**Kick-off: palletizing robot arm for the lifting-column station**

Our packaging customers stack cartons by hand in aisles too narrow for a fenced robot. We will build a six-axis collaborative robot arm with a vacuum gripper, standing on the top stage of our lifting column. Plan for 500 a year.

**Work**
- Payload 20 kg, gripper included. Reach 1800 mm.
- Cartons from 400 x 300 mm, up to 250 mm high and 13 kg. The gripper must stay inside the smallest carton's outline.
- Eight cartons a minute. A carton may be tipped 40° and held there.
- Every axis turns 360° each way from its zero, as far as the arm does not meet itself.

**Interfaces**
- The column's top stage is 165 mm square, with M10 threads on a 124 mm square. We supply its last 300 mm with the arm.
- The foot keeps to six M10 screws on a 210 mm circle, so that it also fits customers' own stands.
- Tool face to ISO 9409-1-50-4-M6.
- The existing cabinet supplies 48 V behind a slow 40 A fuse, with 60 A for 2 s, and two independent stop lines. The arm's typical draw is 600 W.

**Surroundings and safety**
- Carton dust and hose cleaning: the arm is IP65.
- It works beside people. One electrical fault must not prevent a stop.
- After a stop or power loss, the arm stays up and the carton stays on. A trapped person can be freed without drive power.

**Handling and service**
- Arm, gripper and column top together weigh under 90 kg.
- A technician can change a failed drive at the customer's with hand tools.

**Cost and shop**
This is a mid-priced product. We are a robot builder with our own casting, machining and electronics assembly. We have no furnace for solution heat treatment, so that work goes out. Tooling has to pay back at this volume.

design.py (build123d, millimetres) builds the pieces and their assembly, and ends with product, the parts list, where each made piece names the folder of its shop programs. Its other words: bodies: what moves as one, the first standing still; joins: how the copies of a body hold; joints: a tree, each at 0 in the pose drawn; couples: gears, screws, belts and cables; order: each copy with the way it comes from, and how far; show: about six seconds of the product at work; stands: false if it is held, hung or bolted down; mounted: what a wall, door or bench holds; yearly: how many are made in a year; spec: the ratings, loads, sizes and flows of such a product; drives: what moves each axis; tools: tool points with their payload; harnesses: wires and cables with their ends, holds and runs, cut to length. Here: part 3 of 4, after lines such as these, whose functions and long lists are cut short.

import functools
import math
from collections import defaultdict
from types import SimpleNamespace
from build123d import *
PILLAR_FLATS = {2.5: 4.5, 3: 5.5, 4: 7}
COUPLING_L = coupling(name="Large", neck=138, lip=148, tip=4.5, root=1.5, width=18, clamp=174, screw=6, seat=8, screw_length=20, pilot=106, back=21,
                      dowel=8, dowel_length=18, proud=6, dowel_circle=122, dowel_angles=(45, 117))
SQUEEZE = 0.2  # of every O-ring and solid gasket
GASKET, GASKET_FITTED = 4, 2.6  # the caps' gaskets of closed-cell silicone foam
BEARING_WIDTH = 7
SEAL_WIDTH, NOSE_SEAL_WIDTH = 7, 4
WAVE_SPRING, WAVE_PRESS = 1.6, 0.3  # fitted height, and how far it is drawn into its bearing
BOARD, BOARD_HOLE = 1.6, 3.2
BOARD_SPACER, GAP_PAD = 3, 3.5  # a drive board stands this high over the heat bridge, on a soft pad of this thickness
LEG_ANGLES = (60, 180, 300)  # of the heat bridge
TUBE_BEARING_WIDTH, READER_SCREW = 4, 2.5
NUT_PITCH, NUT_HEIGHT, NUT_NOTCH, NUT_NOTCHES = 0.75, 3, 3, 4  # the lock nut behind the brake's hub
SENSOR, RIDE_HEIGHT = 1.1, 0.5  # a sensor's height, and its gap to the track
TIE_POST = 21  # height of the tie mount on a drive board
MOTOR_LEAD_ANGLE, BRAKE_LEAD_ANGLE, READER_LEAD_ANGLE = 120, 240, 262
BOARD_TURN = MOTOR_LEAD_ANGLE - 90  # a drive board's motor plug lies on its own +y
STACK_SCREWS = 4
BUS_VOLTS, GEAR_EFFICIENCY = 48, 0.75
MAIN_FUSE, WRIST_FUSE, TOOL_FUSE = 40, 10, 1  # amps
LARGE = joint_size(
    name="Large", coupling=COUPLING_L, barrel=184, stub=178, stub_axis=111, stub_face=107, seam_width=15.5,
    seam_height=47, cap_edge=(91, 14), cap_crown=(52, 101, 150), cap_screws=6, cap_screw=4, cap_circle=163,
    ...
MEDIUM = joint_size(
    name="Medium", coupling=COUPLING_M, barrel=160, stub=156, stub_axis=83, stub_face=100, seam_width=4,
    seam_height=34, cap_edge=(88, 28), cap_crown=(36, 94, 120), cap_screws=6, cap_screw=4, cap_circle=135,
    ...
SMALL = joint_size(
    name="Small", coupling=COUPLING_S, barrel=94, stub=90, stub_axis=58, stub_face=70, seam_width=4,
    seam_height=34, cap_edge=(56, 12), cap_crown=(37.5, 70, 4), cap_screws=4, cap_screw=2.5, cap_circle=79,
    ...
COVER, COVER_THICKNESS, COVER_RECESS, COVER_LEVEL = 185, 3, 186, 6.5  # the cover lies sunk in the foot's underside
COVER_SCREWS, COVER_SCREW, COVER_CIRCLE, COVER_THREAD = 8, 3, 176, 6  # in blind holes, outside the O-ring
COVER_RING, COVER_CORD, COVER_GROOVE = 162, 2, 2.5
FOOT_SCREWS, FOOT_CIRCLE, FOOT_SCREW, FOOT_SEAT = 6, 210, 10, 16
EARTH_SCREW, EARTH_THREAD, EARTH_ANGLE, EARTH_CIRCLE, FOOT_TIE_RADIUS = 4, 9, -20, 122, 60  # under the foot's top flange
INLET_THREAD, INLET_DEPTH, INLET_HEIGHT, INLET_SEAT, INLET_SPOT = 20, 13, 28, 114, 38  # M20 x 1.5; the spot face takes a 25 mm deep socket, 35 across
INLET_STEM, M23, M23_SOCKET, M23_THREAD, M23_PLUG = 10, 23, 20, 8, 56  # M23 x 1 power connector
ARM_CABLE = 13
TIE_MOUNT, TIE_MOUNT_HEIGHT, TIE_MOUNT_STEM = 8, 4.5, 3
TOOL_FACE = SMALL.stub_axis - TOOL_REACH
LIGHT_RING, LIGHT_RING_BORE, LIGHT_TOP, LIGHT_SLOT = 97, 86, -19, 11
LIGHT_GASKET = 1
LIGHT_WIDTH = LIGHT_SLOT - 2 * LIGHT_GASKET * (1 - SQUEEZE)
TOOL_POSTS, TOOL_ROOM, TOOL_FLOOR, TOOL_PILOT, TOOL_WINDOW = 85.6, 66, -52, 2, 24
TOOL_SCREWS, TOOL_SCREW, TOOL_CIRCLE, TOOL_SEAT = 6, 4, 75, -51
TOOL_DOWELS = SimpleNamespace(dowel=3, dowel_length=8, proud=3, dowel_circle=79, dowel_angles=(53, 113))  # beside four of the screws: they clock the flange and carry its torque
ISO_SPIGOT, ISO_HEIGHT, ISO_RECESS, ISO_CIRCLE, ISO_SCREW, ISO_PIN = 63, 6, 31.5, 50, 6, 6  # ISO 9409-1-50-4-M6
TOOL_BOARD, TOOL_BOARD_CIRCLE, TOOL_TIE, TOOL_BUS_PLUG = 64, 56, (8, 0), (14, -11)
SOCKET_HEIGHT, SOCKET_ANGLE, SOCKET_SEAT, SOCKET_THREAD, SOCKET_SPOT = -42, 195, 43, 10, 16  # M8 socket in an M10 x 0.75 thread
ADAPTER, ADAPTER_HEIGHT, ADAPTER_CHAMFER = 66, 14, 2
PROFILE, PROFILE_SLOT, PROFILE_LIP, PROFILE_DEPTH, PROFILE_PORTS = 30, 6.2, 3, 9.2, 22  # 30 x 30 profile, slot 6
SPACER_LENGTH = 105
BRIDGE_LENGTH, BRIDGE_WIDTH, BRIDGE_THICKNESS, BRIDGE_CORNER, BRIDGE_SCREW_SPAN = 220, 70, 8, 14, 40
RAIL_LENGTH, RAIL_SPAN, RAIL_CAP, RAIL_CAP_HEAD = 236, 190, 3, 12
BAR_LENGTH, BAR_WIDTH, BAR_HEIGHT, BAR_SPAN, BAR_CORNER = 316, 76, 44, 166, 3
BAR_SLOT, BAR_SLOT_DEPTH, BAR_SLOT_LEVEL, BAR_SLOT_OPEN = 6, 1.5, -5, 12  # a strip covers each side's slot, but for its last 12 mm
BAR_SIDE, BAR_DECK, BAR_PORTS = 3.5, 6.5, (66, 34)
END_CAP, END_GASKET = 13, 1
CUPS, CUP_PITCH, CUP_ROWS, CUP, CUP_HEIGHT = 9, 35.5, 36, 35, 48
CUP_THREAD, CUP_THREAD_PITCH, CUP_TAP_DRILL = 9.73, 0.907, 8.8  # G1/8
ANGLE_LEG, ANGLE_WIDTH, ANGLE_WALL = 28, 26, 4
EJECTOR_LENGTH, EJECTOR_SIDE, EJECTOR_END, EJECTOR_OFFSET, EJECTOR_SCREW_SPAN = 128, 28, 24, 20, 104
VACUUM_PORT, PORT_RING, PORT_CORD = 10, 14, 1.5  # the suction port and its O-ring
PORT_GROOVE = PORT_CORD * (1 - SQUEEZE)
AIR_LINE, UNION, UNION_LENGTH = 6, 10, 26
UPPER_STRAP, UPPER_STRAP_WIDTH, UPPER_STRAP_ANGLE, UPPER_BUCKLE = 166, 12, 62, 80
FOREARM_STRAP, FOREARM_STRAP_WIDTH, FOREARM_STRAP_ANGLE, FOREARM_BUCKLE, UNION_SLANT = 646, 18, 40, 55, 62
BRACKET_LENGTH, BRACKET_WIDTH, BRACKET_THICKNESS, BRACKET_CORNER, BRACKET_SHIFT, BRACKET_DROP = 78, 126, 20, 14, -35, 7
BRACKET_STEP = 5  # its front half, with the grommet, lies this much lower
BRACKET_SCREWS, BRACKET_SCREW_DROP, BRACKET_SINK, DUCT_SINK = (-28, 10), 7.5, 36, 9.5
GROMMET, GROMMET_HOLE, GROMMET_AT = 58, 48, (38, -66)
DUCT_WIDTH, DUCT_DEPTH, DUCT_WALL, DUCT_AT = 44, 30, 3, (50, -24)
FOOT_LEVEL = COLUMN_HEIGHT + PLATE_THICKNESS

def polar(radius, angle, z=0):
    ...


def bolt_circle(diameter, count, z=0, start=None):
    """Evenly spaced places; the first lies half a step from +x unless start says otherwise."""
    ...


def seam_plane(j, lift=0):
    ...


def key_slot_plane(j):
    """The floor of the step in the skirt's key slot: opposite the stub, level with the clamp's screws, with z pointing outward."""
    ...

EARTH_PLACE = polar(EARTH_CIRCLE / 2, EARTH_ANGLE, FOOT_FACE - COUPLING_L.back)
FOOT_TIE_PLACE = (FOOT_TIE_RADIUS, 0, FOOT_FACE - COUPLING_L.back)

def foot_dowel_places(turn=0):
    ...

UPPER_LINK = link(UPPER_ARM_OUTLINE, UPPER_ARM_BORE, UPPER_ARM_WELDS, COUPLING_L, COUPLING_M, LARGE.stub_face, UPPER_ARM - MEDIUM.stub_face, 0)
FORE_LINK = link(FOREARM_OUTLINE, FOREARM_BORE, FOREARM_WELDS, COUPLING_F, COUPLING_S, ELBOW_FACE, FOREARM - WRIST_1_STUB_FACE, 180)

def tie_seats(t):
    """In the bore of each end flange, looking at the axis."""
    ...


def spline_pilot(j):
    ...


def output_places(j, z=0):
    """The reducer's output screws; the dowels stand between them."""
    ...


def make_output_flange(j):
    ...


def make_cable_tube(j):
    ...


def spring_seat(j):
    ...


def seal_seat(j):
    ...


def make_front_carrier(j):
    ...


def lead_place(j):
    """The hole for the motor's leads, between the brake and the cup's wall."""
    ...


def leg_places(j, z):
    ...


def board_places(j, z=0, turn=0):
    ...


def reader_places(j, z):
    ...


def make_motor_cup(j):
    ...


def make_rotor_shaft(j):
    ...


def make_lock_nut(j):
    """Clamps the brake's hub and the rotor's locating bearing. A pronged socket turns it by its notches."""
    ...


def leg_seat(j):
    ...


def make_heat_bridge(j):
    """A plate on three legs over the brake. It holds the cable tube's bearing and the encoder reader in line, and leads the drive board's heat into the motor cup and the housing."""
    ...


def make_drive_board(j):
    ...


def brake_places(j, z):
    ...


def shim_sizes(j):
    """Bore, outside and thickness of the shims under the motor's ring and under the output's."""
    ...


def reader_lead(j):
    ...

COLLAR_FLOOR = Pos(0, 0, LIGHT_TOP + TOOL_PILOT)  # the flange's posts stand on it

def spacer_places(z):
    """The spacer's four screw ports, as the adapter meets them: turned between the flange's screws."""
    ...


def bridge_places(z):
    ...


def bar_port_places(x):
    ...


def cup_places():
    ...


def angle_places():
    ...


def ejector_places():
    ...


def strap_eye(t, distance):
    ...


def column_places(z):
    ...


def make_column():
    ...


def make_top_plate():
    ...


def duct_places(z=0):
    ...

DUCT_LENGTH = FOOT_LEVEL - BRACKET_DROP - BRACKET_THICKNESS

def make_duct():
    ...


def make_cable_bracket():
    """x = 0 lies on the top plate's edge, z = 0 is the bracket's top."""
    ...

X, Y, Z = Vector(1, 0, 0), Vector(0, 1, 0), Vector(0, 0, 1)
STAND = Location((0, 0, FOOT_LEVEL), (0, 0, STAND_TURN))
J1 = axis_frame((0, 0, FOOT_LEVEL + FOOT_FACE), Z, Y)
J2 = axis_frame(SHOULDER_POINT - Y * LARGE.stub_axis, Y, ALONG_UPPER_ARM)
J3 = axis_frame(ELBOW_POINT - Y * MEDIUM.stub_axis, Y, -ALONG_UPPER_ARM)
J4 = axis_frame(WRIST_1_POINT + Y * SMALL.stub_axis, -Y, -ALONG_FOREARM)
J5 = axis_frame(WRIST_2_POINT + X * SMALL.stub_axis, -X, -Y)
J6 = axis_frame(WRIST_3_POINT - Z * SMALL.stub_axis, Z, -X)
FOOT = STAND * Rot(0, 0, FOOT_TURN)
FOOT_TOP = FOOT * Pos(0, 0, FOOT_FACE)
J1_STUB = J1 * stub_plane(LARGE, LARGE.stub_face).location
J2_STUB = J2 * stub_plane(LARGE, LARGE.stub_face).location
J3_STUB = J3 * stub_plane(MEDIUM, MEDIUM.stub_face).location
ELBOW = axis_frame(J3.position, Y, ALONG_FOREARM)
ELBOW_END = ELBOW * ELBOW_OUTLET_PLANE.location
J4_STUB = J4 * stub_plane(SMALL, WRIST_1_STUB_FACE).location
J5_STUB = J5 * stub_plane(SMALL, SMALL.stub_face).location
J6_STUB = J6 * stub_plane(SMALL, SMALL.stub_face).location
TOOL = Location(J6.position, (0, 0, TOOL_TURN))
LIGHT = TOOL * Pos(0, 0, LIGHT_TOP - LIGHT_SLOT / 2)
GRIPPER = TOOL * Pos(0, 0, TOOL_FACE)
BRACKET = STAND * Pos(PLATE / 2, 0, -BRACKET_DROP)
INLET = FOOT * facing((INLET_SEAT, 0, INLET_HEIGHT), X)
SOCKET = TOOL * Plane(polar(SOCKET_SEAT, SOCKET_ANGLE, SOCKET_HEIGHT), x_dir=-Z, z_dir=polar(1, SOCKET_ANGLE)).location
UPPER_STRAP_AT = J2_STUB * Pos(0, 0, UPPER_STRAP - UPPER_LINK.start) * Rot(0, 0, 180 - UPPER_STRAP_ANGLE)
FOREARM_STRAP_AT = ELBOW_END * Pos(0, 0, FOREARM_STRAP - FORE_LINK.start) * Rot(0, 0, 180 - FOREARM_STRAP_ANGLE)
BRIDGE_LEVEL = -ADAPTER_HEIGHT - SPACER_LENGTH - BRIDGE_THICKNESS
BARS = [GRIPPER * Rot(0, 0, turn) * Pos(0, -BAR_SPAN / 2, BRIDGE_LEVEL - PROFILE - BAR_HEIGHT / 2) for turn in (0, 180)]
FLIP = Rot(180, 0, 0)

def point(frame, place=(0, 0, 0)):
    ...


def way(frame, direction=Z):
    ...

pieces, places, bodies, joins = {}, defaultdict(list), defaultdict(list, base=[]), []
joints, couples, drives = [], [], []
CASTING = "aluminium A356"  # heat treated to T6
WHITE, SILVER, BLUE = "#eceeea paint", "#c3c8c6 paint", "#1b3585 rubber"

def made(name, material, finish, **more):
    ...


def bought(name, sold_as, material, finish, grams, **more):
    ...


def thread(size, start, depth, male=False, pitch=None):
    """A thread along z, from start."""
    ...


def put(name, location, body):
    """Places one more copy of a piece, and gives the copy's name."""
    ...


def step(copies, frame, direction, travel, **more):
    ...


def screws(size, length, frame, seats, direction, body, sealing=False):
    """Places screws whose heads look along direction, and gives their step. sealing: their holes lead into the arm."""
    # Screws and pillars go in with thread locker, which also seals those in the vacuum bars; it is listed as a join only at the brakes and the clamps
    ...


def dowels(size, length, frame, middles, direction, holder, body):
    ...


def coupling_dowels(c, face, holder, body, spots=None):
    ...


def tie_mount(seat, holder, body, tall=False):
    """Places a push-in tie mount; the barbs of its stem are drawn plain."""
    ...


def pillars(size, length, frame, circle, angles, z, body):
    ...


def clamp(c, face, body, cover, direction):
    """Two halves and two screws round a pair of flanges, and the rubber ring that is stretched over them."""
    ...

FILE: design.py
def cartridge(name, j, frame, face, fixed, output, housing_moves=False):
    """One drive cartridge, built on the bench. frame: its housing's; face: its output flange's; fixed, output: their bodies."""
    size, rotor = j.name, f"{name} rotor"
    reducer = (f"strain wave reducer, hat type, gear set size {j.frame}, {j.ratio} to 1, {j.average} N m limit for average torque, {j.peak} N m repeated peak; {j.build}: "
               f"{j.ring} g6 outside, {j.ring_screws} x M{j.screw} on {j.ring_circle}, output {j.output_screws} x M{j.output_screw} on {j.output_circle}; "
               f"crossed roller bearing of {j.race} pitch circle, C {j.load_ratings[0]} kN, C0 {j.load_ratings[1]} kN, {j.tilting} N m allowed tilting moment")
    motor = f"frameless torque motor {j.stator} x {j.stack}, bore {j.rotor}, {j.torque} N m, wound for {j.rpm} rpm at {BUS_VOLTS} V"
    brake = f"spring-applied hollow brake {j.brake_torque} N m, 48 V, 10 W to open and 2.5 W to stay open, bore {j.journal - 1} with two flats, {j.brake} x {j.brake_length}"
    encoder = (f"redundant dual absolute magnetic encoder for functional safety, 19 bit, reader plate for joint size {j.frame}, ride height {RIDE_HEIGHT} +-0.2: "
               "two isolated channels (SPI, 5 V; BiSS, 3.3 V), each with its own sensors on both rings")
    bearing = f"thin section ball bearing {j.journal} x {j.bearing} x {BEARING_WIDTH}, radial, shielded, C3"
    tube_bearing = f"thin section ball bearing {j.tube} x {j.tube_bearing} x {TUBE_BEARING_WIDTH}, radial, shielded"

    def own(piece, material, finish, at=frame, body=fixed, **more):
        return put(made(f"{size} {piece}", material, finish, **more), at, body)

    def part(piece, sold_as, material, finish, grams, at=frame, body=fixed, **more):
        return put(bought(f"{size} {piece}", sold_as, material, finish, grams, **more), at, body)

    def o_ring(piece, bore, cord, at, body):
        pieces[f"{size} {piece}"] = {"bought": f"ORING {bore}x{cord}"}
        return put(f"{size} {piece}", at * Pos(0, 0, cord * (1 - SQUEEZE) / 2), body)

    cup = own("motor cup", "aluminium 6061-T6", "aluminium")
    carrier = own("front carrier", "aluminium 6061-T6", "aluminium")
    shaft = own("rotor shaft", "alloy steel 42CrMo4", "bright steel", body=rotor, threads=[thread(j.nut, (0, 0, j.z_nut), NUT_HEIGHT, True, NUT_PITCH)])
    flange = own("output flange", "aluminium 7075-T6", "aluminium", face, output)
    tube = own("cable tube", "aluminium 6061-T6", "aluminium", face, output)
    heat_bridge = own("heat bridge", "aluminium 6061-T6", "aluminium")
    on_board = frame * Pos(0, 0, j.z_board) * Rot(0, 0, BOARD_TURN)
    board = put(made(f"{j.board.name} drive board", "FR4", "green"), on_board, fixed)

    stator = part("stator", motor, "laminated silicon steel", "steel", j.motor_grams[0])
    windings = part("windings", motor, "copper, potted", "copper", j.motor_grams[1])
    magnets = part("magnet rotor", motor, "steel ring with neodymium magnets", "nickel", j.motor_grams[2], body=rotor)
    spline = part("circular spline", reducer, "ductile iron", "grey steel", j.reducer_grams[0], face, output)
    inner = part("output bearing inner ring", reducer, "bearing steel", "ground steel", j.reducer_grams[1], face, output,
                 threads=[thread(j.output_screw, p, j.output_screw + 7.5) for p in output_places(j, j.z_ring)])
    outer = part("output bearing outer ring", reducer, "bearing steel", "ground steel", j.reducer_grams[2],
                 threads=[thread(j.screw, p, -j.ring_width) for p in bolt_circle(j.ring_circle, j.ring_screws, j.z_hat)])
    hat = part("flexspline", reducer, "alloy steel", "bright steel", j.reducer_grams[3])
    cam = part("wave generator", reducer, "alloy steel", "bright steel", j.reducer_grams[4], body=rotor)
    flexible = part("wave generator bearing", reducer, "bearing steel", "ground steel", j.reducer_grams[5], body=rotor)
    front, rear = ([part("rotor bearing inner ring", bearing, "bearing steel", "ground steel", j.journal / 3, frame * Pos(0, 0, z), rotor),
                    part("rotor bearing outer ring", bearing, "bearing steel", "ground steel", j.journal / 2, frame * Pos(0, 0, z))] for z in (j.z_cup - BEARING_WIDTH, j.z_rear_bearing))
    spring = part("wave spring", f"wave spring washer for a {j.bearing} mm bearing seat, 3 mm free, {2 * j.bearing} N at {WAVE_SPRING} mm", "spring steel", "bright steel", j.bearing / 30,
                  frame * Pos(0, 0, spring_seat(j)), flexible=True)
    steady = [part("tube bearing inner ring", tube_bearing, "bearing steel", "ground steel", j.tube / 9, face * Pos(0, 0, j.z_reader + BOARD), output),
              part("tube bearing outer ring", tube_bearing, "bearing steel", "ground steel", j.tube / 6, frame * Pos(0, 0, j.z_reader + BOARD))]
    spline_ring = o_ring("spline O-ring", spline_pilot(j), j.cords[0], face * Pos(0, 0, j.flange), output)
    brim_ring = o_ring("brim O-ring", j.brim, j.cords[1], frame * Pos(0, 0, j.z_carrier) * FLIP, fixed)
    seal = part("shaft seal", f"rotary shaft seal {j.journal} x {j.seal} x {SEAL_WIDTH}, type A, nbr", "rubber", "black rubber", j.seal / 3, frame * Pos(0, 0, seal_seat(j) - SEAL_WIDTH))
    nose_seal = part("nose seal", f"rotary shaft seal {j.nose} x {j.nose_seal} x {NOSE_SEAL_WIDTH}, type G, nbr", "rubber", "black rubber", j.nose_seal / 14, face * Pos(0, 0, j.z_nose), output)
    coil = part("brake body", brake, "mild steel S235", "zinc steel", 0.75 * j.brake_grams)
    armature = part("brake armature", brake, "mild steel S235", "grey steel", 0.13 * j.brake_grams)
    disc = part("brake disc", brake, "steel hub with linings", "black", 0.12 * j.brake_grams, body=rotor)
    nut = put(made(f"{j.board.name} lock nut", "free-cutting steel 11SMnPb30", "blackened steel", threads=[thread(j.nut, (0, 0, 0), NUT_HEIGHT, pitch=NUT_PITCH)]), frame * Pos(0, 0, j.z_nut), rotor)
    motor_ring = part("motor encoder ring", f"magnetic encoder ring, absolute, on a steel hub for bonding, bore {j.motor_seat} H7 with two flats", "steel", "black", j.journal, body=rotor)
    output_ring = part("output encoder ring", f"magnetic encoder ring, absolute, on a steel hub for bonding, bore {j.output_seat} H7 with two flats", "steel", "black", 0.7 * j.tube, face, output)
    # Each shim is picked from two depths, gauged on the bench: from the motor cup's rear face to the shim's seat, and from the heat bridge's feet to the sensors
    motor_shim, output_shim = [part(f"{under} ring shim", f"shim ring {bore:g} x {outside} x {middle}, picked from 0.1 to {2 * middle - 0.1:g} in steps of 0.05", "spring steel", "bright steel",
                                    (outside ** 2 - bore ** 2) * middle / 162, at, body)
                               for (under, (bore, outside, middle)), at, body in zip(shim_sizes(j).items(), (frame * Pos(0, 0, j.z_motor_shim), face * Pos(0, 0, j.z_output_shim)), (rotor, output))]
    reader = part("encoder reader", encoder, "glass epoxy", "#1d4f91 plastic", 0.3 * j.journal)
    guards = [part("wire guard", f"rubber cable bush for a {j.tube_bore} mm bore", "rubber", "black rubber", 1, face * at, output)
              for at in (Pos(0, 0, j.z_hub) * FLIP, Pos(0, 0, j.z_tube_end))]
    length, width, y = j.board.pad
    pad = put(bought(f"{j.board.name} gap pad", f"soft thermal gap pad {length} x {width} x {GAP_PAD}, 6 W/m K, insulating, self-adhesive", "silicone rubber", "grey rubber", length * width * GAP_PAD / 320),
              on_board * Pos(0, y, -BOARD_SPACER / 2), fixed)
    bought("Board spacer", f"round spacer {BOARD_HOLE} x 6 x {BOARD_SPACER}, aluminium", "aluminium", "aluminium", 0.2)
    spacers = [put("Board spacer", frame * Pos(place), fixed) for place in board_places(j, j.z_plate)]
    post_seat = on_board * Pos(*j.board.post, BOARD)
    post = tie_mount(post_seat, board, fixed, tall=True)

    joins.extend([[stator, cup, "glue"], [magnets, shaft, "glue"], [front[0], shaft, "press"], [rear[0], shaft, "press"], [seal, carrier, "press"], [nose_seal, flange, "press"],
                  [cam, shaft, "press"], [tube, flange, "press"], [steady[1], heat_bridge, "press"], [pad, heat_bridge, "glue"], *[[g, tube, "press"] for g in guards]])
    # Thread locker and retaining compound of medium strength: a spanner and a puller undo them
    joins.extend([[disc, shaft, "glue"], [nut, shaft, "glue"], [motor_ring, shaft, "glue"], [output_ring, tube, "glue"]])
    parent, child = (output, fixed) if housing_moves else (fixed, output)
    joints.append({"name": name, "type": "hinge", "on": parent, "moves": child, "at": point(frame, (0, 0, j.z_ring + j.ring_width / 2)), "axis": way(frame), "range": [-360, 360]})
    joints.append({"name": rotor, "type": "hinge", "on": fixed, "moves": rotor, "at": point(frame, (0, 0, j.z_stack)), "axis": way(frame)})
    couples.append({"follows": rotor, "drive": name, "ratio": (-1 if housing_moves else 1) * (j.ratio + 1), "between": [flexible, hat if housing_moves else spline], "unit": True})
    drives.append({"joint": name, "by": [stator, magnets], "rated": j.rated, "peak": j.peak, "speed": j.speed, "brake": True})

    brake_screws = screws(j.brake_screw, j.brake_screw_length, frame, brake_places(j, j.brake_grip), Z, fixed)
    joins.extend([screw, cup, "glue"] for screw in brake_screws["put"])
    steps = [
        {"put": [cup]}, step([stator, windings], frame, -Z, 80),
        {"group": f"{name} shaft", "steps": [{"put": [shaft]}, step(magnets, frame, Z, 100), step(front, frame, -Z, 80)]},
        step(f"@{name} shaft", frame, -Z, 120), step(rear, frame, Z, 60),
        {"group": f"{name} carrier", "steps": [{"put": [carrier]}, step(seal, frame, -Z, 30), step(brim_ring, frame, -Z, 30), step(spring, frame, Z, 30)]},
        step(f"@{name} carrier", frame, -Z, 90),
        step([spline, inner, outer, hat, cam, flexible], frame, -Z, 90),
        screws(j.stack_screw, j.stack_screw_length, frame, bolt_circle(j.ring_circle, STACK_SCREWS, j.z_ring + 0.5, 0), -Z, fixed),
        step([coil, armature, disc], frame, Z, 50),
        brake_screws,
        step(nut, frame, Z, 30), step(motor_shim, frame, Z, 30), step(motor_ring, frame, Z, 30),
        {"group": f"{name} output", "steps": [{"put": [flange]}, step(nose_seal, frame, Z, 30), step(spline_ring, frame, Z, 30), step(tube, frame, Z, 30), step(guards[0], frame, -Z, 30)]},
        step(f"@{name} output", frame, -Z, j.z_tube_end + 10),
        screws(j.output_screw, j.output_screw_length, face, output_places(j, j.output_screw + 0.5), -Z, output),
        step(output_shim, frame, Z, 40), step(output_ring, frame, Z, 40),
        {"group": f"{name} bridge", "steps": [{"put": [heat_bridge]}, step(steady, frame, -Z, 40), step(reader, frame, -Z, 40),
                                              screws(READER_SCREW, 5, frame, reader_places(j, j.z_reader), -Z, fixed), step(pad, frame, Z, 20)]},
        step(f"@{name} bridge", frame, Z, 50), screws(j.brake_screw, j.bridge_screw_length, frame, leg_places(j, leg_seat(j)), Z, fixed),
        step(spacers, frame, Z, 20), step(board, frame, Z, 40), screws(3, 10, frame, board_places(j, j.z_board + BOARD), Z, fixed),
        step(guards[1], frame, Z, 40), step(post, frame, Z, 20),
    ]
    return SimpleNamespace(name=name, size=j, frame=frame, face=face, fixed=fixed, output=output, board=board, windings=windings, coil=coil, reader=reader, post=post, post_seat=post_seat,
                           built={"group": f"{name} cartridge", "steps": steps})


def clamp_on(unit, holder):
    """The cartridge is dowelled and clamped to the piece that its output flange meets."""
    j = unit.size
    return [coupling_dowels(j.coupling, unit.face, holder, unit.output), unit.built, step(f"@{unit.name} cartridge", unit.face, Z, 40),
            *clamp(j.coupling, unit.face, unit.output, f"{j.name} seam ring", Z)]


def housing(name, frame, body):
    return put(made(name, CASTING, WHITE), frame, body)


def screw_in(unit, shell):
    """The housing is screwed to its cartridge from the open rear, and takes the pillars for its cap and the plug for its key slot."""
    j = unit.size
    angles = [(k + 0.5) * 360 / j.cap_screws for k in range(j.cap_screws)]
    steps = [screws(j.screw, j.ring_screw_length, unit.frame, bolt_circle(j.ring_circle, j.ring_screws, j.z_room), Z, unit.fixed),
             pillars(j.cap_screw, j.cap_pillar, unit.frame, j.cap_circle, angles, j.z_room, unit.fixed)]
    unit.pillars = steps[1]["put"]
    if j.key_slot:
        seat = unit.frame * key_slot_plane(j).location
        slot_plug = put(made(f"{j.name} slot plug", "rubber NBR", "#eceeea rubber"), seat, unit.fixed)
        joins.append([slot_plug, shell, "press"])
        steps.append(step(slot_plug, seat, Z, 15))
    return steps


def close(unit):
    j = unit.size
    gasket = put(made(f"{j.name} cap gasket", "foam", "white rubber"), unit.frame * seam_plane(j, (GASKET_FITTED - GASKET) / 2).location, unit.fixed)
    cap = put(made(f"{j.name} cap", "PC-ABS", "#eceeea plastic"), unit.frame, unit.fixed)
    return [step(gasket, unit.frame, Z, 90), step(cap, unit.frame, Z, 90),
            screws(j.cap_screw, 10 if j.cap_screw == 4 else 6, unit.frame, bolt_circle(j.cap_circle, j.cap_screws, j.z_cap_boss + 2), Z, unit.fixed, sealing=True) | {"travel": 40}]


base_drive = cartridge("base", LARGE, J1, FOOT_TOP, "shoulder", "base", housing_moves=True)
shoulder_drive = cartridge("shoulder", LARGE, J2, J1_STUB, "upper arm", "shoulder", housing_moves=True)
elbow_drive = cartridge("elbow", MEDIUM, J3, ELBOW, "upper arm", "forearm")
wrist_1_drive = cartridge("wrist 1", SMALL, J4, J5_STUB, "forearm", "first wrist link")
wrist_2_drive = cartridge("wrist 2", SMALL, J5, J6_STUB, "first wrist link", "second wrist link")
wrist_3_drive = cartridge("wrist 3", SMALL, J6, TOOL, "second wrist link", "tool")
UNITS = [base_drive, shoulder_drive, elbow_drive, wrist_1_drive, wrist_2_drive, wrist_3_drive]

# ---------------------------------------------------------------- stand and foot
column = put(made("Column", "aluminium 6063-T6", "#b4bcba paint"), STAND * Pos(0, 0, -FOOT_LEVEL), "base")
top_plate = put(made("Top plate", "mild steel S235", "nickel"), STAND, "base")
duct = put(made("Cable duct", "aluminium 6063-T6", "#d5d7d6 paint"), BRACKET * Pos(*DUCT_AT, -BRACKET_THICKNESS - DUCT_LENGTH), "base")
bracket = put(made("Cable bracket", "aluminium 6061-T6", WHITE), BRACKET, "base")
grommet = put(bought("Grommet", f"rubber grommet for a {GROMMET_HOLE} mm hole, {BRACKET_THICKNESS - BRACKET_STEP} mm panel", "rubber", "black rubber", 16), BRACKET * Pos(*GROMMET_AT, -BRACKET_STEP), "base")
foot = put(made("Foot", CASTING, "#b0b5b2 paint"), FOOT, "base")
base_socket = put(bought("Base socket", "hybrid circular connector M23, 13 pins: 4 of 30 A, earth and 8 for signals; panel receptacle M20 x 1.5 with O-ring and potted leads", "brass", "nickel", 60,
                         threads=[thread(INLET_THREAD, (0, 0, 0), -INLET_STEM, True, 1.5), thread(M23, (0, 0, M23_SOCKET), -M23_THREAD - 3, True, 1)]), INLET, "base")
base_plug = put(bought("Base plug", f"hybrid circular cable plug M23, 13 sockets: 4 of 30 A, earth and 8 for signals; screened, for a {ARM_CABLE} mm cable", "zinc", "black plastic", 110,
                       threads=[thread(M23, (0, 0, 0), -M23_THREAD, pitch=1)]), INLET * Pos(0, 0, M23_SOCKET), "base")
FOOT_TIE = FOOT * Pos(FOOT_TIE_PLACE) * FLIP
foot_mount = tie_mount(FOOT_TIE, foot, "base")
earth_screw = screws(EARTH_SCREW, 8, FOOT, [EARTH_PLACE], -Z, "base")
foot_cover = put(made("Foot cover", "aluminium 5052-H32", "aluminium"), FOOT * Pos(0, 0, COVER_LEVEL - COVER_THICKNESS), "base")
pieces["Foot O-ring"] = {"bought": f"ORING {COVER_RING}x{COVER_CORD}"}
foot_ring = put("Foot O-ring", FOOT * Pos(0, 0, COVER_LEVEL + COVER_CORD * (1 - SQUEEZE) / 2), "base")
joins.append([grommet, bracket, "snap"])
order = [
    {"put": [column]}, step(top_plate, STAND, Z, 40), screws(10, 40, STAND, column_places(-11), Z, "base"),
    step(bracket, STAND, X, 40), screws(5, 50, BRACKET, [(BRACKET_LENGTH - BRACKET_SINK, y, -BRACKET_SCREW_DROP) for y in BRACKET_SCREWS], X, "base"),
    step(duct, STAND, X, 100), screws(4, 20, BRACKET * Pos(*DUCT_AT), duct_places(-DUCT_SINK), Z, "base"), step(grommet, STAND, Z, 40),
    coupling_dowels(COUPLING_L, FOOT, top_plate, "base", foot_dowel_places()),
    {"group": "foot", "steps": [{"put": [foot]}, step(base_socket, INLET, Z, 40), step(foot_mount, FOOT, -Z, 20), earth_screw, step(foot_ring, FOOT, -Z, 20), step(foot_cover, FOOT, -Z, 20),
                                screws(COVER_SCREW, 8, FOOT, bolt_circle(COVER_CIRCLE, COVER_SCREWS, COVER_LEVEL - COVER_THICKNESS), -Z, "base")]},
    step("@foot", STAND, Z, 40), screws(FOOT_SCREW, 35, STAND, bolt_circle(FOOT_CIRCLE, FOOT_SCREWS, FOOT_SEAT), Z, "base"),
]

# ---------------------------------------------------------------- the arm, from the base outward
base_housing = housing("Large housing", J1, "shoulder")
order += [*clamp_on(base_drive, foot), step(base_housing, J1, Z, 220), *screw_in(base_drive, base_housing)]
shoulder_housing = housing("Large housing", J2, "upper arm")
order += [*clamp_on(shoulder_drive, base_housing), step(shoulder_housing, J2, Z, 220), *screw_in(shoulder_drive, shoulder_housing)]


def fit_link(name, t, near_face, near_piece, near_band, far_face, far_piece, far_band, body):
    root, tube, tip = [put(made(f"{name} {piece}", "aluminium 6061-T6", SILVER), near_face, body) for piece in ("root", "tube", "tip")]
    # Butt seams, laser welded with filler wire while a fixture holds both ends by their spigots and dowel holes, and dressed flush before the powder goes on
    joins.extend([[root, tube, "weld"], [tip, tube, "weld"], [f"{near_band}-1", root, "press"], [f"{far_band}-1", tip, "press"]])
    seats = [near_face * seat for seat in tie_seats(t)]
    t.mounts = [tie_mount(seat, end, body) for seat, end in zip(seats, (root, tip))]
    weldment, pinned = f"{name.lower()} link", f"{name.lower()} end housing"
    return [{"group": weldment, "steps": [{"put": [tube]}, step(root, near_face, -Z, 30), step(tip, near_face, Z, 30), *[step(mount, seat, Z, 12) for mount, seat in zip(t.mounts, seats)]]},
            coupling_dowels(t.near, near_face, near_piece, body), step(f"@{weldment}", near_face, Z, 40), *clamp(t.near, near_face, body, near_band, None),
            {"group": pinned, "steps": [{"put": [far_piece]}, coupling_dowels(t.far, far_face, far_piece, body)]},
            step(f"@{pinned}", far_face, -Z, 40), *clamp(t.far, far_face, body, far_band, None)]


def slide_in(unit, shell, driven, *first):
    """From the elbow on, a cartridge is clamped to the piece that it drives, and then slid into its housing. first: steps on that piece alone."""
    return [{"group": f"{unit.name} module", "steps": [{"put": [driven]}, *first, *clamp_on(unit, driven)]}, step(f"@{unit.name} module", unit.frame, -Z, unit.size.z_board + 30), *screw_in(unit, shell)]


elbow_housing = housing("Medium housing", J3, "upper arm")
order += fit_link("Upper arm", UPPER_LINK, J2_STUB, shoulder_housing, "Shoulder band", J3_STUB, elbow_housing, "Upper arm band", "upper arm")
elbow = housing("Elbow", ELBOW, "forearm")
order += slide_in(elbow_drive, elbow_housing, elbow)
wrist_1_housing = housing("Short wrist housing", J4, "forearm")
order += fit_link("Forearm", FORE_LINK, ELBOW_END, elbow, "Elbow band", J4_STUB, wrist_1_housing, "Wrist band", "forearm")
wrist_2_housing = housing("Wrist housing", J5, "first wrist link")
order += slide_in(wrist_1_drive, wrist_1_housing, wrist_2_housing)
wrist_3_housing = housing("Wrist housing", J6, "second wrist link")
order += slide_in(wrist_2_drive, wrist_2_housing, wrist_3_housing)
collar = put(made("Tool collar", "aluminium 6061-T6", "#aeb3b0 anodised"), TOOL, "tool")
order += slide_in(wrist_3_drive, wrist_3_housing, collar, coupling_dowels(TOOL_DOWELS, TOOL * COLLAR_FLOOR * FLIP, collar, "tool"))

# ---------------------------------------------------------------- tool end
TOOL_BOARD_LEVEL = LIGHT_TOP + TOOL_PILOT - 8 - BOARD
tool_board = put(made("Tool board", "FR4", "green"), TOOL * Pos(0, 0, TOOL_BOARD_LEVEL), "tool")
TOOL_TIE_SEAT = TOOL * Pos(*TOOL_TIE, TOOL_BOARD_LEVEL + BOARD)
tool_mount = tie_mount(TOOL_TIE_SEAT, tool_board, "tool")
light_ring = put(made("Light ring", "PC", "#8cf5bd plastic"), LIGHT * Pos(0, 0, -LIGHT_WIDTH / 2), "tool")
light_gaskets = [put(made("Light gasket", "silicone", "white rubber"), LIGHT * Pos(0, 0, side * (LIGHT_SLOT + LIGHT_WIDTH) / 4 - LIGHT_GASKET / 2), "tool") for side in (-1, 1)]
tool_flange = put(made("Tool flange", "aluminium 6061-T6", "#aeb3b0 anodised"), TOOL, "tool")
socket = put(bought("Tool socket", "circular connector M8 A, 8 pins, panel, front mount, 30 V, 1.5 A", "brass", "nickel", 7,
                    threads=[thread(SOCKET_THREAD, (0, 0, 0), -9, True, 0.75), thread(8, (0, 0, 4), -7, pitch=1)]), SOCKET, "tool")
plug = put(bought("Tool plug", "circular cable plug M8 A, 8 pins, angled, 30 V, 1.5 A", "PA6", "black plastic", 8, threads=[thread(8, (0, 0, 0), -6.5, True, 1)]), SOCKET * Pos(0, 0, 4), "tool")
order += [
    pillars(3, 8, TOOL * FLIP, TOOL_BOARD_CIRCLE, LEG_ANGLES, -LIGHT_TOP - TOOL_PILOT, "tool"),
    {"group": "tool board", "steps": [{"put": [tool_board]}, step(tool_mount, TOOL, Z, 20)]}, step("@tool board", TOOL, -Z, 40),
    screws(3, 5, TOOL, bolt_circle(TOOL_BOARD_CIRCLE, 3, TOOL_BOARD_LEVEL), -Z, "tool"),
    {"group": "tool flange", "steps": [{"put": [tool_flange]}, step(socket, SOCKET, Z, 30), *[step(layer, TOOL, Z, 30) for layer in (light_gaskets[0], light_ring, light_gaskets[1])]]},
    step("@tool flange", TOOL, -Z, 50),
    screws(TOOL_SCREW, 40, TOOL, bolt_circle(TOOL_CIRCLE, TOOL_SCREWS, TOOL_SEAT, 0), -Z, "tool", sealing=True),
]
for drive_unit in UNITS:
    order += close(drive_unit)
rating_plate = put(bought("Rating plate", "self-adhesive polyester label 90 x 62", "PET", "#b9bec0 plastic", 2, flexible=True), J1, "shoulder")
joins.append([rating_plate, base_housing, "glue"])
order.append(step(rating_plate, J1, -X, 20))

# ---------------------------------------------------------------- gripper
SUCTION_CUP = f"bellows suction cup {CUP} mm, 2.5 folds, silicone, G1/8 male with sealing ring and check valve, 19 N at -0.6 bar"
# Without current the ejectors suck: a carton is let go only when the controller powers the release valve. If the air fails, the non-return valve shuts each bar.
EJECTOR = ("multi-stage vacuum ejector, normally open, with vacuum-holding non-return valve, 24 V 2 W solenoid valve that stops the suction and blows off when powered, "
           "PNP vacuum switch and silencer, air inlet and through port for 6 mm hose")
bought("Cup fitting", SUCTION_CUP, "aluminium", "#14234f paint", 4, threads=[thread(CUP_THREAD, (0, 0, 0), 6, True, CUP_THREAD_PITCH)])
bought("Bellows cup", SUCTION_CUP, "silicone rubber", "#12408f rubber", 8)
bought("Ejector body", EJECTOR, "aluminium", "#3b3b44 paint", 90)
bought("Ejector end", EJECTOR, "PA6-GF30", "black plastic", 35)
pieces["Port ring"] = {"bought": f"ORING {PORT_RING}x{PORT_CORD}"}
bought("Slot cover", f"push-in cover strip for a {BAR_SLOT} mm profile slot, cut to length", "TPE", "#c4c6c3 plastic", 3.2)
bought("Angle bracket", "corner bracket 28 x 28 for 30 mm profile, die-cast", "aluminium", "aluminium", 20)
bought("Rail cap", f"cover cap for {PROFILE} x {PROFILE} profile, with drive-in rivet", "PA6-GF30", "#c4c6c3 plastic", 4.3)
bought("Rail nut", "slide-in T-nut M5, 17 x 10.6, for a 6 mm slot", "mild steel", "zinc steel", 6, threads=[thread(5, (0, 0, 0.9), -5.9)])


def vacuum_bar(name, frame):
    """One bar with its end caps, cups and ejector."""
    bar = put(made("Vacuum bar", "aluminium 6063-T6", "#c9cbc8 anodised", threads=[thread(CUP_THREAD, p, BAR_DECK, pitch=CUP_THREAD_PITCH) for p in cup_places()]), frame, "tool")
    steps = [{"put": [bar]}]
    for side in (-1, 1):
        end = frame * Plane((side * BAR_LENGTH / 2, 0, 0), x_dir=Y, z_dir=X * side).location
        fitted = END_GASKET * (1 - SQUEEZE)
        steps += [step(put(made("End gasket", "rubber NBR", "black rubber"), end * Pos(0, 0, (fitted - END_GASKET) / 2), "tool"), end, Z, 30),
                  step(put(made("End cap", "aluminium 6061-T6", "#0a8fb0 anodised"), end * Pos(0, 0, fitted), "tool"), end, Z, 30),
                  screws(4, 20, end, [(y, z, fitted + END_CAP - 4) for _, y, z in bar_port_places(0)], Z, "tool")]
        cover = put("Slot cover", frame * Plane((side * (BAR_SLOT_OPEN - BAR_LENGTH / 2), side * BAR_WIDTH / 2, BAR_SLOT_LEVEL), x_dir=Y * side, z_dir=X * side).location, "tool")
        joins.append([cover, bar, "snap"])
        steps.append(step(cover, frame, Y * side, 20))
    cups = [[put(piece, frame * Pos(p), "tool") for piece in ("Cup fitting", "Bellows cup")] for p in cup_places()]
    joins.extend([*cup, "press"] for cup in cups)
    steps.append(step(sum(cups, []), frame, -Z, 30))
    ejector = [put("Ejector body", frame * Pos(0, -EJECTOR_OFFSET, BAR_HEIGHT / 2), "tool"), *[put("Ejector end", frame * Pos(p), "tool") for p in ejector_places()]]
    steps.append(step(put("Port ring", frame * Pos(0, -EJECTOR_OFFSET, (BAR_HEIGHT + PORT_GROOVE) / 2), "tool"), frame, Z, 30))
    steps += [step(ejector, frame, Z, 30), screws(4, 30, frame * Pos(0, 0, EJECTOR_SIDE - 4.5), ejector_places(), Z, "tool")]
    return {"group": name, "steps": steps}


def cross_rail(name, turn):
    """One rail with its slot nuts and the corner brackets for both bars."""
    frame = GRIPPER * Rot(0, 0, turn) * Pos(RAIL_SPAN / 2, 0, BRIDGE_LEVEL - PROFILE / 2)
    rail = put(made("Cross rail", "aluminium 6063-T6", "aluminium"), frame * Rot(90, 0, 0), "tool")
    under_lip, steps = PROFILE / 2 - PROFILE_LIP, [{"put": [rail]}]
    for side in (-1, 1):
        nuts = [Plane((0, side * BRIDGE_SCREW_SPAN / 2, under_lip), x_dir=Y, z_dir=Z), Plane((under_lip, side * BAR_SPAN / 2, 0), x_dir=Y, z_dir=X)]
        steps += [step([put("Rail nut", frame * nut.location, "tool") for nut in nuts], frame, Y * side, RAIL_LENGTH / 2),
                  step(put("Angle bracket", frame * Pos(PROFILE / 2, side * BAR_SPAN / 2, -PROFILE / 2), "tool"), frame, X, 30),
                  screws(5, 12, frame, [(PROFILE / 2 + ANGLE_WALL, side * BAR_SPAN / 2, 0)], X, "tool")]
        cap = put("Rail cap", frame * Plane((0, side * RAIL_LENGTH / 2, 0), x_dir=X, z_dir=Y * side).location, "tool")
        joins.append([cap, rail, "press"])
        steps.append(step(cap, frame, Y * side, 20))
    return {"group": name, "steps": steps}


adapter = put(made("Gripper adapter", "aluminium 6061-T6", "aluminium"), GRIPPER, "tool")
spacer = put(made("Gripper spacer", "aluminium 6063-T6", "aluminium"), GRIPPER * Pos(0, 0, -ADAPTER_HEIGHT - SPACER_LENGTH) * Rot(0, 0, 45), "tool")
bridge = put(made("Gripper bridge", "aluminium 6061-T6", "aluminium"), GRIPPER * Pos(0, 0, BRIDGE_LEVEL), "tool")
order += [
    dowels(ISO_PIN, 16, TOOL, [(ISO_CIRCLE / 2, 0, TOOL_FACE)], -Z, tool_flange, "tool"),
    {"group": "gripper stem", "steps": [{"put": [spacer]}, step(adapter, GRIPPER, Z, 30), screws(4, 20, GRIPPER, spacer_places(-5), Z, "tool")]},
    step("@gripper stem", GRIPPER, -Z, 30), screws(ISO_SCREW, 16, TOOL, bolt_circle(ISO_CIRCLE, 4, TOOL_FACE - ADAPTER_HEIGHT + ISO_SCREW), -Z, "tool"),
    step(bridge, GRIPPER, -Z, 30), screws(4, 20, GRIPPER, spacer_places(BRIDGE_LEVEL), -Z, "tool"),
    cross_rail("outer rail", 0), step("@outer rail", GRIPPER, -Z, 30), cross_rail("inner rail", 180), step("@inner rail", GRIPPER, -Z, 30),
    screws(5, 16, GRIPPER, bridge_places(BRIDGE_LEVEL + BRIDGE_THICKNESS), Z, "tool") | {"travel": 40},
]
for bar_name, bar_frame in zip(("near bar", "far bar"), BARS):
    order += [vacuum_bar(bar_name, bar_frame), step(f"@{bar_name}", GRIPPER, -Z, 50), screws(5, 10, bar_frame * Pos(0, 0, ANGLE_WALL), angle_places(), Z, "tool") | {"travel": 40}]

upper_strap = put(bought("Upper arm strap", "webbing strap 12 mm with buckle and hose eye, for a 165 mm tube", "fabric", "#7d827e plastic", 12), UPPER_STRAP_AT, "upper arm")
forearm_strap = put(bought("Forearm strap", "webbing strap 18 mm with buckle and hose eye, for a 92 mm tube", "fabric", "black plastic", 11), FOREARM_STRAP_AT, "forearm")
UNION_AT = FOREARM_STRAP_AT * Pos(strap_eye(FORE_LINK, FOREARM_STRAP), 0, 0) * Rot(-UNION_SLANT, 0, 0)
union = put(bought("Hose union", f"straight push-in union for {AIR_LINE} mm hose, {UNION} x {UNION_LENGTH}", "PBT-GF30", "white plastic", 2.5), UNION_AT, "forearm")
joins += [[union, forearm_strap, "press"], [upper_strap, "Upper arm root-1", "tie"], [forearm_strap, "Forearm tube-1", "tie"]]
order += [step(base_plug, INLET, Z, 30), step(plug, SOCKET, Z, 30), {"put": [upper_strap, forearm_strap], "in_place": "tied"}, step(union, UNION_AT, Z, 22)]


# ================================================================ wiring
# 48 V, 40 A without end: from the cabinet, which holds the mains side, a slow 40 A fuse and, on the arm's side of every switch and fuse, a braking chopper at 52 V.
#   Its path planner shares the power among the joints, and keeps to 60 A for the 2 s of a lift and to 33 A rms: one lift in 6.8 s. The usual mean is 12.5 A.
#   It comes down the arm cable on two cores a pole (25 A each in free air), and passes from board to board through the hollow shafts on three wires and contacts a pole.
# 48 V, 10 A (wrists): behind a fuse on the elbow's board. 48 V, 1 A (tool): behind a fuse on the last wrist's board.
# 48 V, 1 A (brake), and from it 12 V (gate driver), 5 V (encoders) and twice 3.3 V (logic; monitor): behind a fuse on each drive board.
# 24 V, 0.6 A (light ring, tool socket, the ejectors' valves and vacuum switches): made on the tool board.
# Each motor is on its own board's bridge (J3), each brake on its switches (J4), and each channel of an encoder reader on a processor of its own (J5).
# Stop: in every joint the drive's processor and a separate monitor each measure both angles and the currents. Each reports to its own watcher in the cabinet; the two compare,
#   and each holds up one stop line. The button ramps the joints down, and after 0.5 s at most both lines drop; either alone removes the torque and closes the brakes
#   within 30 ms. The 48 V stays on, for the encoders and the gripper.
# Rescue: FREE1 to FREE3 open the brakes of base, shoulder and elbow, whatever the bus and the stop lines do. Three hold-to-run buttons feed them from a 48 V battery with a
#   1 A fuse, in the cabinet or in a box on the base socket. Each board takes the first line and passes the others on. A wrist's brake slips at 320 N on the carton.
MAIN_BUS, WRIST_BUS, TOOL_BUS = "+48V +48V +48V GND GND GND", "+48V +48V CANH STOPA GND GND CANL STOPB", "+48V GND CANH CANL"
LINES_IN, LINES_OUT = "CANH CANL STOPA STOPB FREE1 FREE2 FREE3", "CANH CANL STOPA STOPB FREE2 FREE3"
BRAKE_PINS, ENCODER_PINS, TOOL_PINS = "FEED BRAKE", "+5V GND SCK MISO CS1 CS2 +3V3B GND CLOCKB DATAB", "RSA RSB IN1 IN2 +24V OUT1 OUT2 GND"
BASE_PINS = ["+48V", "+48V", "PE", "GND", "GND", *LINES_IN.split()]

BUS_COLOURS = {"+48V": "red", "GND": "black", "CANH": "yellow", "CANL": "green", "STOPA": "orange", "STOPB": "violet", "FREE1": "white", "FREE2": "grey", "FREE3": "brown", "PE": "green-yellow"}
BUS_AMPS = {MAIN_BUS: MAIN_FUSE, WRIST_BUS: WRIST_FUSE, TOOL_BUS: TOOL_FUSE}
BUS_WIRE = {MAIN_BUS: "AWG16", WRIST_BUS: "AWG20", TOOL_BUS: "AWG26"}
BUNDLE = {MAIN_BUS: 9.5, WRIST_BUS: 5.5, TOOL_BUS: 2.5}
CORE_COLOURS = "white brown green yellow grey pink blue red black violet".split()
FREE_LENGTHS = {
    "Large motor": [110], "Large brake": [65], "Large encoder": [70], "Medium motor": [110], "Medium brake": [65], "Medium encoder": [70],
    "Small motor": [80], "Small brake": [55], "Small encoder": [50], "Arm cable": [755], "Earth lead": [130],
    "Base bus": [100, 305, 59], "Base bus lines": [45], "Shoulder bus": [75, 305, 59], "Shoulder bus lines": [55, 45], "Upper arm bus": [125, 686, 125], "Upper arm bus lines": [130, 110],
    "Forearm bus": [36, 330, 604, 100], "Wrist 2 bus": [19, 210, 36], "Wrist 3 bus": [19, 210, 36], "Tool bus": [22, 155, 20],
    "Tool socket leads": [72], "Valve cable": [112, 205, 270], "Air line": [275, 1630], "Wrist hose": [830, 155], "Air link": [205],
}


def free(name, k=0):
    return FREE_LENGTHS[name][k]


def run(name, *course):
    """Ends, holds and points in turn, with the free length behind each end and hold."""
    lengths = iter(FREE_LENGTHS[name])
    return [item for stop in course[:-1] for item in ([stop, next(lengths)] if isinstance(stop, str) else [stop])] + [course[-1]]


def lead(copy, frame, place, out, row, by="lead", **more):
    return {"on": copy, "by": by, "at": point(frame, place), "out": way(frame, out), "row": way(frame, row), **more}


def hold(frame, place, along, **how):
    return {**how, "at": point(frame, place), "along": way(frame, along)}


def joint_leads(unit):
    """The leads of motor, brake and encoder reader lie between the heat bridge's legs while it passes the housing's ledge; then they come round the board's edge to their plugs."""
    j, frame, small = unit.size, unit.frame, unit.size is SMALL
    edge, phases = j.board.size / 2, list(zip("UVW", ("red", "white", "black"))) * (1 if small else 2)
    sets = {
        "motor": ("J3", MOTOR_LEAD_ANGLE, unit.windings, (*lead_place(j)[:2], j.z_stack + j.stack + j.winding), Z, [(edge + 4, 0), (edge + 4.5, 16), (edge - 1, 23.5)] if small else [(edge + 7, 0), (edge + 11, 26), (edge + 1, 39)],
                  [(net, f"{j.motor_wire} {colour}", 3 * j.amps / len(phases)) for net, colour in phases]),
        "brake": ("J4", BRAKE_LEAD_ANGLE, unit.coil, polar(j.brake / 2, BRAKE_LEAD_ANGLE, j.z_brake + j.brake_length - 2.5), polar(1, BRAKE_LEAD_ANGLE), [(edge + 4, 0), (edge, 16)],
                  [(net, f"AWG26 silicone {colour}", 0.2) for net, colour in zip(BRAKE_PINS.split(), ("red", "blue"))]),
        "encoder": ("J5", READER_LEAD_ANGLE, unit.reader, reader_lead(j), polar(1, READER_LEAD_ANGLE), [(edge + 4, 1), (edge - 1, 16)],
                    [(net, f"AWG28 PTFE {colour}", 0.06) for net, colour in zip(ENCODER_PINS.split(), CORE_COLOURS)]),
    }
    # The motor's contacts go into their housing on the cartridge bench, once the stator is in its cup
    return [{"name": f"{unit.name.capitalize()} {what} leads", "after": unit.pillars[0],
             "ends": {what: lead(copy, frame, place, out, polar(1, angle + 90), **({"pitch": j.lead_hole / 8} if what == "motor" and not small else {})),
                      "drive": {"board": unit.board, "ref": ref, "fitted_in_place": what == "motor"}},
             "runs": [run(f"{j.name} {what}", what, *[point(frame, polar(r, angle, j.z_board + z)) for r, z in course], "drive")],
             "wires": [[net, f"{what}.{pin}", f"drive.{pin}", wire, load] for pin, (net, wire, load) in enumerate(wires, 1)]}
            for what, (ref, angle, copy, place, out, course, wires) in sets.items()]


def on_post(unit, nets):
    """The tie over a drive board, beside the mouth of the cable tube."""
    return hold(unit.post_seat, (0, 0, TIE_POST + BUNDLE[nets] / 2), X, tie=unit.post, after=unit.pillars[0])


def on_pillar(unit, nets):
    """The tie to the cap's pillar that stands beside the stub."""
    j = unit.size
    beside = (PILLAR_FLATS[j.cap_screw] / math.cos(math.radians(30)) + BUNDLE[nets]) / 2
    return hold(unit.frame * Rot(0, 0, -180 / j.cap_screws), (j.cap_circle / 2 - 0.5, beside, j.z_board + (0.5 if j is SMALL else -4)), Z, tie=unit.pillars[-1])


def on_mount(seat, mount, nets):
    return hold(seat, (0, 0, TIE_MOUNT_HEIGHT + BUNDLE[nets] / 2), X, tie=mount)


def in_tube(t, face, nets):
    return {end: on_mount(face * seat, mount, nets) for end, seat, mount in zip(("near", "far"), tie_seats(t), t.mounts)}


def through_shaft(unit):
    return [point(unit.frame, (0, 0, z)) for z in (unit.size.z_tube_end + 6, unit.size.z_brake, unit.size.z_hub)]


def through_stub(unit):
    """From the board's edge down beside the motor cup, to the stub."""
    j = unit.size
    beside = (j.cup / 2 + j.barrel / 2 - j.wall) / 2
    return [point(unit.frame, place) for place in (polar(beside - 5, -18, j.z_board + 20), (beside, 0, j.z_board - 10), (beside + 12, 0, j.stub_axis + 12))]


def bus_wires(nets, fused=False):
    """Fine-stranded wires, loose side by side, so that each takes a joint's twist by itself; the two CAN wires are twisted as a pair."""
    share, power = BUS_AMPS[nets] / nets.count("GND"), BUS_WIRE[nets]
    return [["BRANCH>+48V" if fused and net == "+48V" else net, f"in.{pin}", f"out.{pin}", *([f"{power} silicone {BUS_COLOURS[net]}", share] if net in ("+48V", "GND") else [f"AWG26 silicone {BUS_COLOURS[net]}", 0.05])]
            for pin, net in enumerate(nets.split(), 1)]


def line_amps(net):
    return 0.3 if "FREE" in net else 0.05


def line_wire(net, start, end):
    first = net.split(">")[0]
    return [net, start, end, f"AWG26 silicone {BUS_COLOURS[first]}", line_amps(net)]


def bus_plug(unit, ref, **more):
    return {"board": unit.board, "ref": ref, "after": unit.pillars[0], "keyed": "no key is needed: J1 and J2 carry the same nets on the same pins, and the motor's leads reach J3 alone", **more}


def bus(name, nets, source, sink, after, holds, course):
    """A harness that is plugged at both ends. It is tied on both sides of the joint that it crosses, and taped along a link."""
    via = run(name, "in", *course, "out")
    runs = [via]
    if "near" in holds:
        near, far = via.index("near"), via.index("far")
        runs = [via[:near + 1], {"via": via[near:far + 1], "cover": "tape"}, via[far:]]
    return {"name": name, "after": after, "ends": {"in": source, "out": sink}, "holds": holds, "runs": runs, "wires": bus_wires(nets, source.get("ref") == "J6")}


def main_bus(name, inner, outer, ref, after, holds, course):
    """The thin lines leave the bundle at its first and last tie, for plugs of their own. A Mega-Fit housing doesn't pass a cable tube, and takes its contacts after threading."""
    source = bus_plug(inner, "J1") if inner else lead(base_socket, INLET, (0, 0, -INLET_STEM), -Z, X, pitch=1.2)
    harness = bus(name, MAIN_BUS, source, bus_plug(outer, ref, fitted_in_place=True), after, holds, course)
    first, last = holds
    harness["ends"]["lines out"] = {"board": outer.board, "ref": "J7", "after": outer.pillars[0]}
    harness["runs"].append([last, free(f"{name} lines", -1), *course[course.index(last) + 1:], "lines out"])
    if inner:
        harness["ends"]["lines in"] = {"board": inner.board, "ref": "J8", "after": inner.pillars[0]}
        harness["runs"].append(["lines in", free(f"{name} lines"), *course[:course.index(first)], first])
        harness["wires"] += [line_wire(a if a == b else f"{a}>{b}", f"lines in.{pin}", f"lines out.{pin}") for pin, (a, b) in enumerate(zip(LINES_OUT.split(), LINES_IN.split()), 1)]
    return harness


def wrist_bus(name, inner, outer):
    return bus(name, WRIST_BUS, bus_plug(inner, "J2"), bus_plug(outer, "J1"), outer.pillars[0], {"post": on_post(inner, WRIST_BUS), "pillar": on_pillar(outer, WRIST_BUS)},
               ["post", *through_shaft(inner), through_stub(outer)[2], "pillar"])


base_bus = main_bus("Base bus", None, base_drive, "J2", earth_screw["put"][0], {"foot": on_mount(FOOT_TIE, foot_mount, MAIN_BUS), "post": on_post(base_drive, MAIN_BUS)},
                    [point(FOOT, (80, 0, 60)), "foot", *through_shaft(base_drive)[::-1], "post"])
# A pole's two contacts are bridged inside the socket's potting, so that they and its three leads share the current evenly
for bus_wire, contact in zip(base_bus["wires"], (1, 1, 2, 4, 5, 5)):
    bus_wire[1] = f"in.{contact}"
base_bus["wires"] += [line_wire(net, f"in.{BASE_PINS.index(net) + 1}", f"lines out.{pin}") for pin, net in enumerate(LINES_IN.split(), 1)]
# The earth goes on through the arm by the couplings' bare faces, the clamps and the output bearings
base_bus["ends"]["earth"] = lead(earth_screw["put"][0], FOOT, EARTH_PLACE, -X, -Z, f"ring M{EARTH_SCREW}")
base_bus["runs"].append(run("Earth lead", "in", "earth"))
base_bus["wires"].append(["PE", f"in.{BASE_PINS.index('PE') + 1}", "earth.1", "4 mm2 green-yellow"])

harnesses = [harness for drive_unit in UNITS for harness in joint_leads(drive_unit)]
harnesses += [
    {"name": "Arm cable",
     "ends": {"cabinet": {"by": "open", "at": point(BRACKET, (GROMMET_AT[0] - 32, GROMMET_AT[1], BRACKET_DROP + 5 - FOOT_LEVEL)), "out": [0, 0, 1]},
              "arm": {"on": base_socket, "drawn": base_plug, "by": "M23 13", "at": point(INLET, (0, 0, M23_SOCKET + M23_PLUG)), "out": way(INLET)}},
     "runs": [run("Arm cable", "cabinet", *[point(BRACKET, p) for p in ((*GROMMET_AT, -8), (42, -20, 30), (60, 90, 28), (72, 190, 28), (30, 222, 28))], "arm")],
     "cables": [{"kind": "5x4 + 8x0.25 screened robot cable", "d": ARM_CABLE, "from": "cabinet", "to": "arm",
                 "cores": [[net, str(pin), str(pin), f"{BUS_COLOURS[net]} {0.25 if net in LINES_IN else 4} mm2", MAIN_FUSE / 2 if net in MAIN_BUS else line_amps(net)] for pin, net in enumerate(BASE_PINS, 1)]}]},
    base_bus,
    main_bus("Shoulder bus", base_drive, shoulder_drive, "J2", shoulder_drive.pillars[0], {"pillar": on_pillar(base_drive, MAIN_BUS), "post": on_post(shoulder_drive, MAIN_BUS)},
             ["pillar", through_stub(base_drive)[2], *through_shaft(shoulder_drive)[::-1], "post"]),
    main_bus("Upper arm bus", shoulder_drive, elbow_drive, "J1", UPPER_LINK.mounts[1], in_tube(UPPER_LINK, J2_STUB, MAIN_BUS),
             [*through_stub(shoulder_drive)[:2], "near", "far", *through_stub(elbow_drive)[1::-1]]),
    bus("Forearm bus", WRIST_BUS, bus_plug(elbow_drive, "J6"), bus_plug(wrist_1_drive, "J1"), FORE_LINK.mounts[1],
        {"post": on_post(elbow_drive, WRIST_BUS), **in_tube(FORE_LINK, ELBOW_END, WRIST_BUS)},
        ["post", *through_shaft(elbow_drive), point(ELBOW, (25, 0, -60)), "near", "far", *through_stub(wrist_1_drive)[::-1]]),
    wrist_bus("Wrist 2 bus", wrist_1_drive, wrist_2_drive),
    wrist_bus("Wrist 3 bus", wrist_2_drive, wrist_3_drive),
    bus("Tool bus", TOOL_BUS, bus_plug(wrist_3_drive, "J6"), {"board": tool_board, "ref": "J1"}, wrist_3_drive.pillars[0],
        {"post": on_post(wrist_3_drive, TOOL_BUS), "tool": on_mount(TOOL_TIE_SEAT, tool_mount, TOOL_BUS)}, ["post", *through_shaft(wrist_3_drive), "tool"]),
    {"name": "Tool socket leads", "after": "@tool board",
     "ends": {"board": {"board": tool_board, "ref": "J2", "fitted_in_place": True}, "socket": lead(socket, SOCKET, (0, 0, -9), -Z, Y, pitch=1)},
     "runs": [run("Tool socket leads", "board", "socket")],
     "wires": [[net, f"board.{k + 1}", f"socket.{k + 1}", f"AWG26 PTFE {CORE_COLOURS[k]}", 0.2] for k, net in enumerate(TOOL_PINS.split())]},
]

# The ejectors' valves and air inlets look toward the gripper's middle
VALVES = [(f"Ejector end-{k}", frame * Pos(ejector_places()[0]) * Pos(0, EJECTOR_SIDE / 2, EJECTOR_SIDE / 2)) for k, frame in zip((1, 3), BARS)]
VALVE_LOOPS = (((22, 14, -72), (24, -12, -88), (-10, -28, -100), (-52, -42, -116)), ((-16, 22, -70), (-28, -2, -80), (-6, -28, -78), (34, -14, -84), (60, 20, -104), (59, 55, -128)))
STEM = GRIPPER * Rot(0, 0, 45)
harnesses.append(
    {"name": "Valve cable",
     "ends": {"tool": {"on": socket, "drawn": plug, "by": "M8 8", "at": point(SOCKET, (16, 0, 13.5)), "out": [0, 0, -1]},
              **{side: lead(copy, frame, (-7, 0, 6), Y, X) for side, (copy, frame) in zip(("near", "far"), VALVES)}},
     "holds": {"stem": hold(STEM, (PROFILE / 2 + 2.5, 9, -48), -Z, tie=spacer)},
     "runs": [{"via": ["tool", free("Valve cable"), point(GRIPPER, (-36, 20, -22)), "stem"], "cover": "sleeve"},
              {"via": ["stem", free("Valve cable", 1), *[point(GRIPPER, p) for p in VALVE_LOOPS[0]], "near"], "cover": "sleeve"},
              {"via": ["stem", free("Valve cable", 2), *[point(GRIPPER, p) for p in VALVE_LOOPS[1]], "far"], "cover": "sleeve"}],
     "wires": [[net, f"tool.{TOOL_PINS.split().index(net) + 1}", f"{side}.{pin}", f"AWG26 flex {CORE_COLOURS[TOOL_PINS.split().index(net)]}", 0.1]
               for k, side in enumerate(("near", "far"), 1) for pin, net in enumerate(("+24V", f"OUT{k}", "GND", f"IN{k}"), 1)]})

# The air line lies outside, through the eyes of the two straps: (distance from J2, angle from the near side toward the top)
# Behind the forearm it runs straight to the union
AIR_COURSE = ((257, 55), (344, 48), (433, 42), (510, 26), (578, 7), (665, 4), (752, 20), (847, 53))
# The wrist hose is tied to the gripper's stem, so that no pull reaches the ejector's fitting. It is cut for palletizing, so that its loop stays above the cups:
# with this gripper the controller keeps wrists 1 and 2 within 45 degrees of tool-down, and wrist 3 within 180 each way
AIR_LOOP = ((-255, -150, 150), (-275, -160, 20), (-270, -100, -70), (-200, -10, -50), (-110, 15, 10), (-45, 10, 0))
along_upper_arm = [point(J2_STUB, polar(MEDIUM.barrel / 2 + 8, 180 - angle, distance - UPPER_LINK.start)) for distance, angle in AIR_COURSE]
over_elbow = [point(ELBOW, polar(MEDIUM.barrel / 2 + 14, angle, z)) for angle, z in ((165, 18), (200, 10), (235, 3), (270, -3))]
behind_forearm = [point(ELBOW_END, polar(radius, angle, z)) for radius, angle, z in ((88, 25, 60), (62, 10, 300), (62, 10, 440), (60, 40, 508), (58, 90, 526))]


def hose(name, colour, start, end, course, holds=None):
    return {"name": name, "ends": {"in": start, "out": end}, "holds": holds or {}, "runs": [["in", free(name), *course, "out"]],
            "cables": [{"kind": f"{colour} PU hose {AIR_LINE}x4", "d": AIR_LINE, "from": "in", "to": "out"}]}


# Air at 6 bar comes from the station's hose, which is left off behind the shoulder
harnesses += [
    hose("Air line", "black", {"by": "open", "at": point(J2, polar(100, -150, 100)), "out": way(J2, polar(1, -60)), "body": "upper arm"},
         lead(union, UNION_AT, (0, 0, -UNION_LENGTH / 2), -Z, X, "fitting"), [point(J2, polar(100, -100, 95)), "strap", free("Air line", 1), *along_upper_arm, *over_elbow, *behind_forearm],
         {"strap": hold(UPPER_STRAP_AT, (strap_eye(UPPER_LINK, UPPER_STRAP), 0, 0), Z, by=upper_strap)}),
    hose("Wrist hose", "white", lead(union, UNION_AT, (0, 0, UNION_LENGTH / 2), Z, X, "fitting"), lead(*VALVES[1], (5, 0, 4), Y, X, "fitting"),
         [*[point(GRIPPER, p) for p in AIR_LOOP], "stem", free("Wrist hose", 1)], {"stem": hold(STEM, (-9, PROFILE / 2 + AIR_LINE / 2, -62), -Z, tie=spacer)}),
    hose("Air link", "black", *[lead(*valve, (5, 0, -6), Y, X, "fitting") for valve in VALVES], []),
]


def copies(name, piece):
    return [location * piece for location in places[name]]


if __name__ == "__main__":
    assembly = Compound(children=[
        *copies("Large motor cup", make_motor_cup(LARGE)),  # Large motor cup
        *copies("Large front carrier", make_front_carrier(LARGE)),  # Large front carrier
        *copies("Large rotor shaft", make_rotor_shaft(LARGE)),  # Large rotor shaft
        *copies("Large output flange", make_output_flange(LARGE)),  # Large output flange
        *copies("Large cable tube", make_cable_tube(LARGE)),  # Large cable tube
        *copies("Large heat bridge", make_heat_bridge(LARGE)),  # Large heat bridge
        *copies("Main drive board", make_drive_board(LARGE)),  # Main drive board
        places["Medium motor cup"][0] * make_motor_cup(MEDIUM),  # Medium motor cup-1
        places["Medium front carrier"][0] * make_front_carrier(MEDIUM),  # Medium front carrier-1
        places["Medium rotor shaft"][0] * make_rotor_shaft(MEDIUM),  # Medium rotor shaft-1
        places["Medium output flange"][0] * make_output_flange(MEDIUM),  # Medium output flange-1
        places["Medium cable tube"][0] * make_cable_tube(MEDIUM),  # Medium cable tube-1
        places["Medium heat bridge"][0] * make_heat_bridge(MEDIUM),  # Medium heat bridge-1
        *copies("Small motor cup", make_motor_cup(SMALL)),  # Small motor cup
        *copies("Small front carrier", make_front_carrier(SMALL)),  # Small front carrier
        *copies("Small rotor shaft", make_rotor_shaft(SMALL)),  # Small rotor shaft
        *copies("Small output flange", make_output_flange(SMALL)),  # Small output flange
        *copies("Small cable tube", make_cable_tube(SMALL)),  # Small cable tube
        *copies("Small heat bridge", make_heat_bridge(SMALL)),  # Small heat bridge
        *copies("Wrist drive board", make_drive_board(SMALL)),  # Wrist drive board
        *copies("Main lock nut", make_lock_nut(LARGE)),  # Main lock nut
        *copies("Wrist lock nut", make_lock_nut(SMALL)),  # Wrist lock nut
        places["Column"][0] * make_column(),  # Column-1
        places["Top plate"][0] * make_top_plate(),  # Top plate-1
        places["Cable duct"][0] * make_duct(),  # Cable duct-1
        places["Cable bracket"][0] * make_cable_bracket(),  # Cable bracket-1
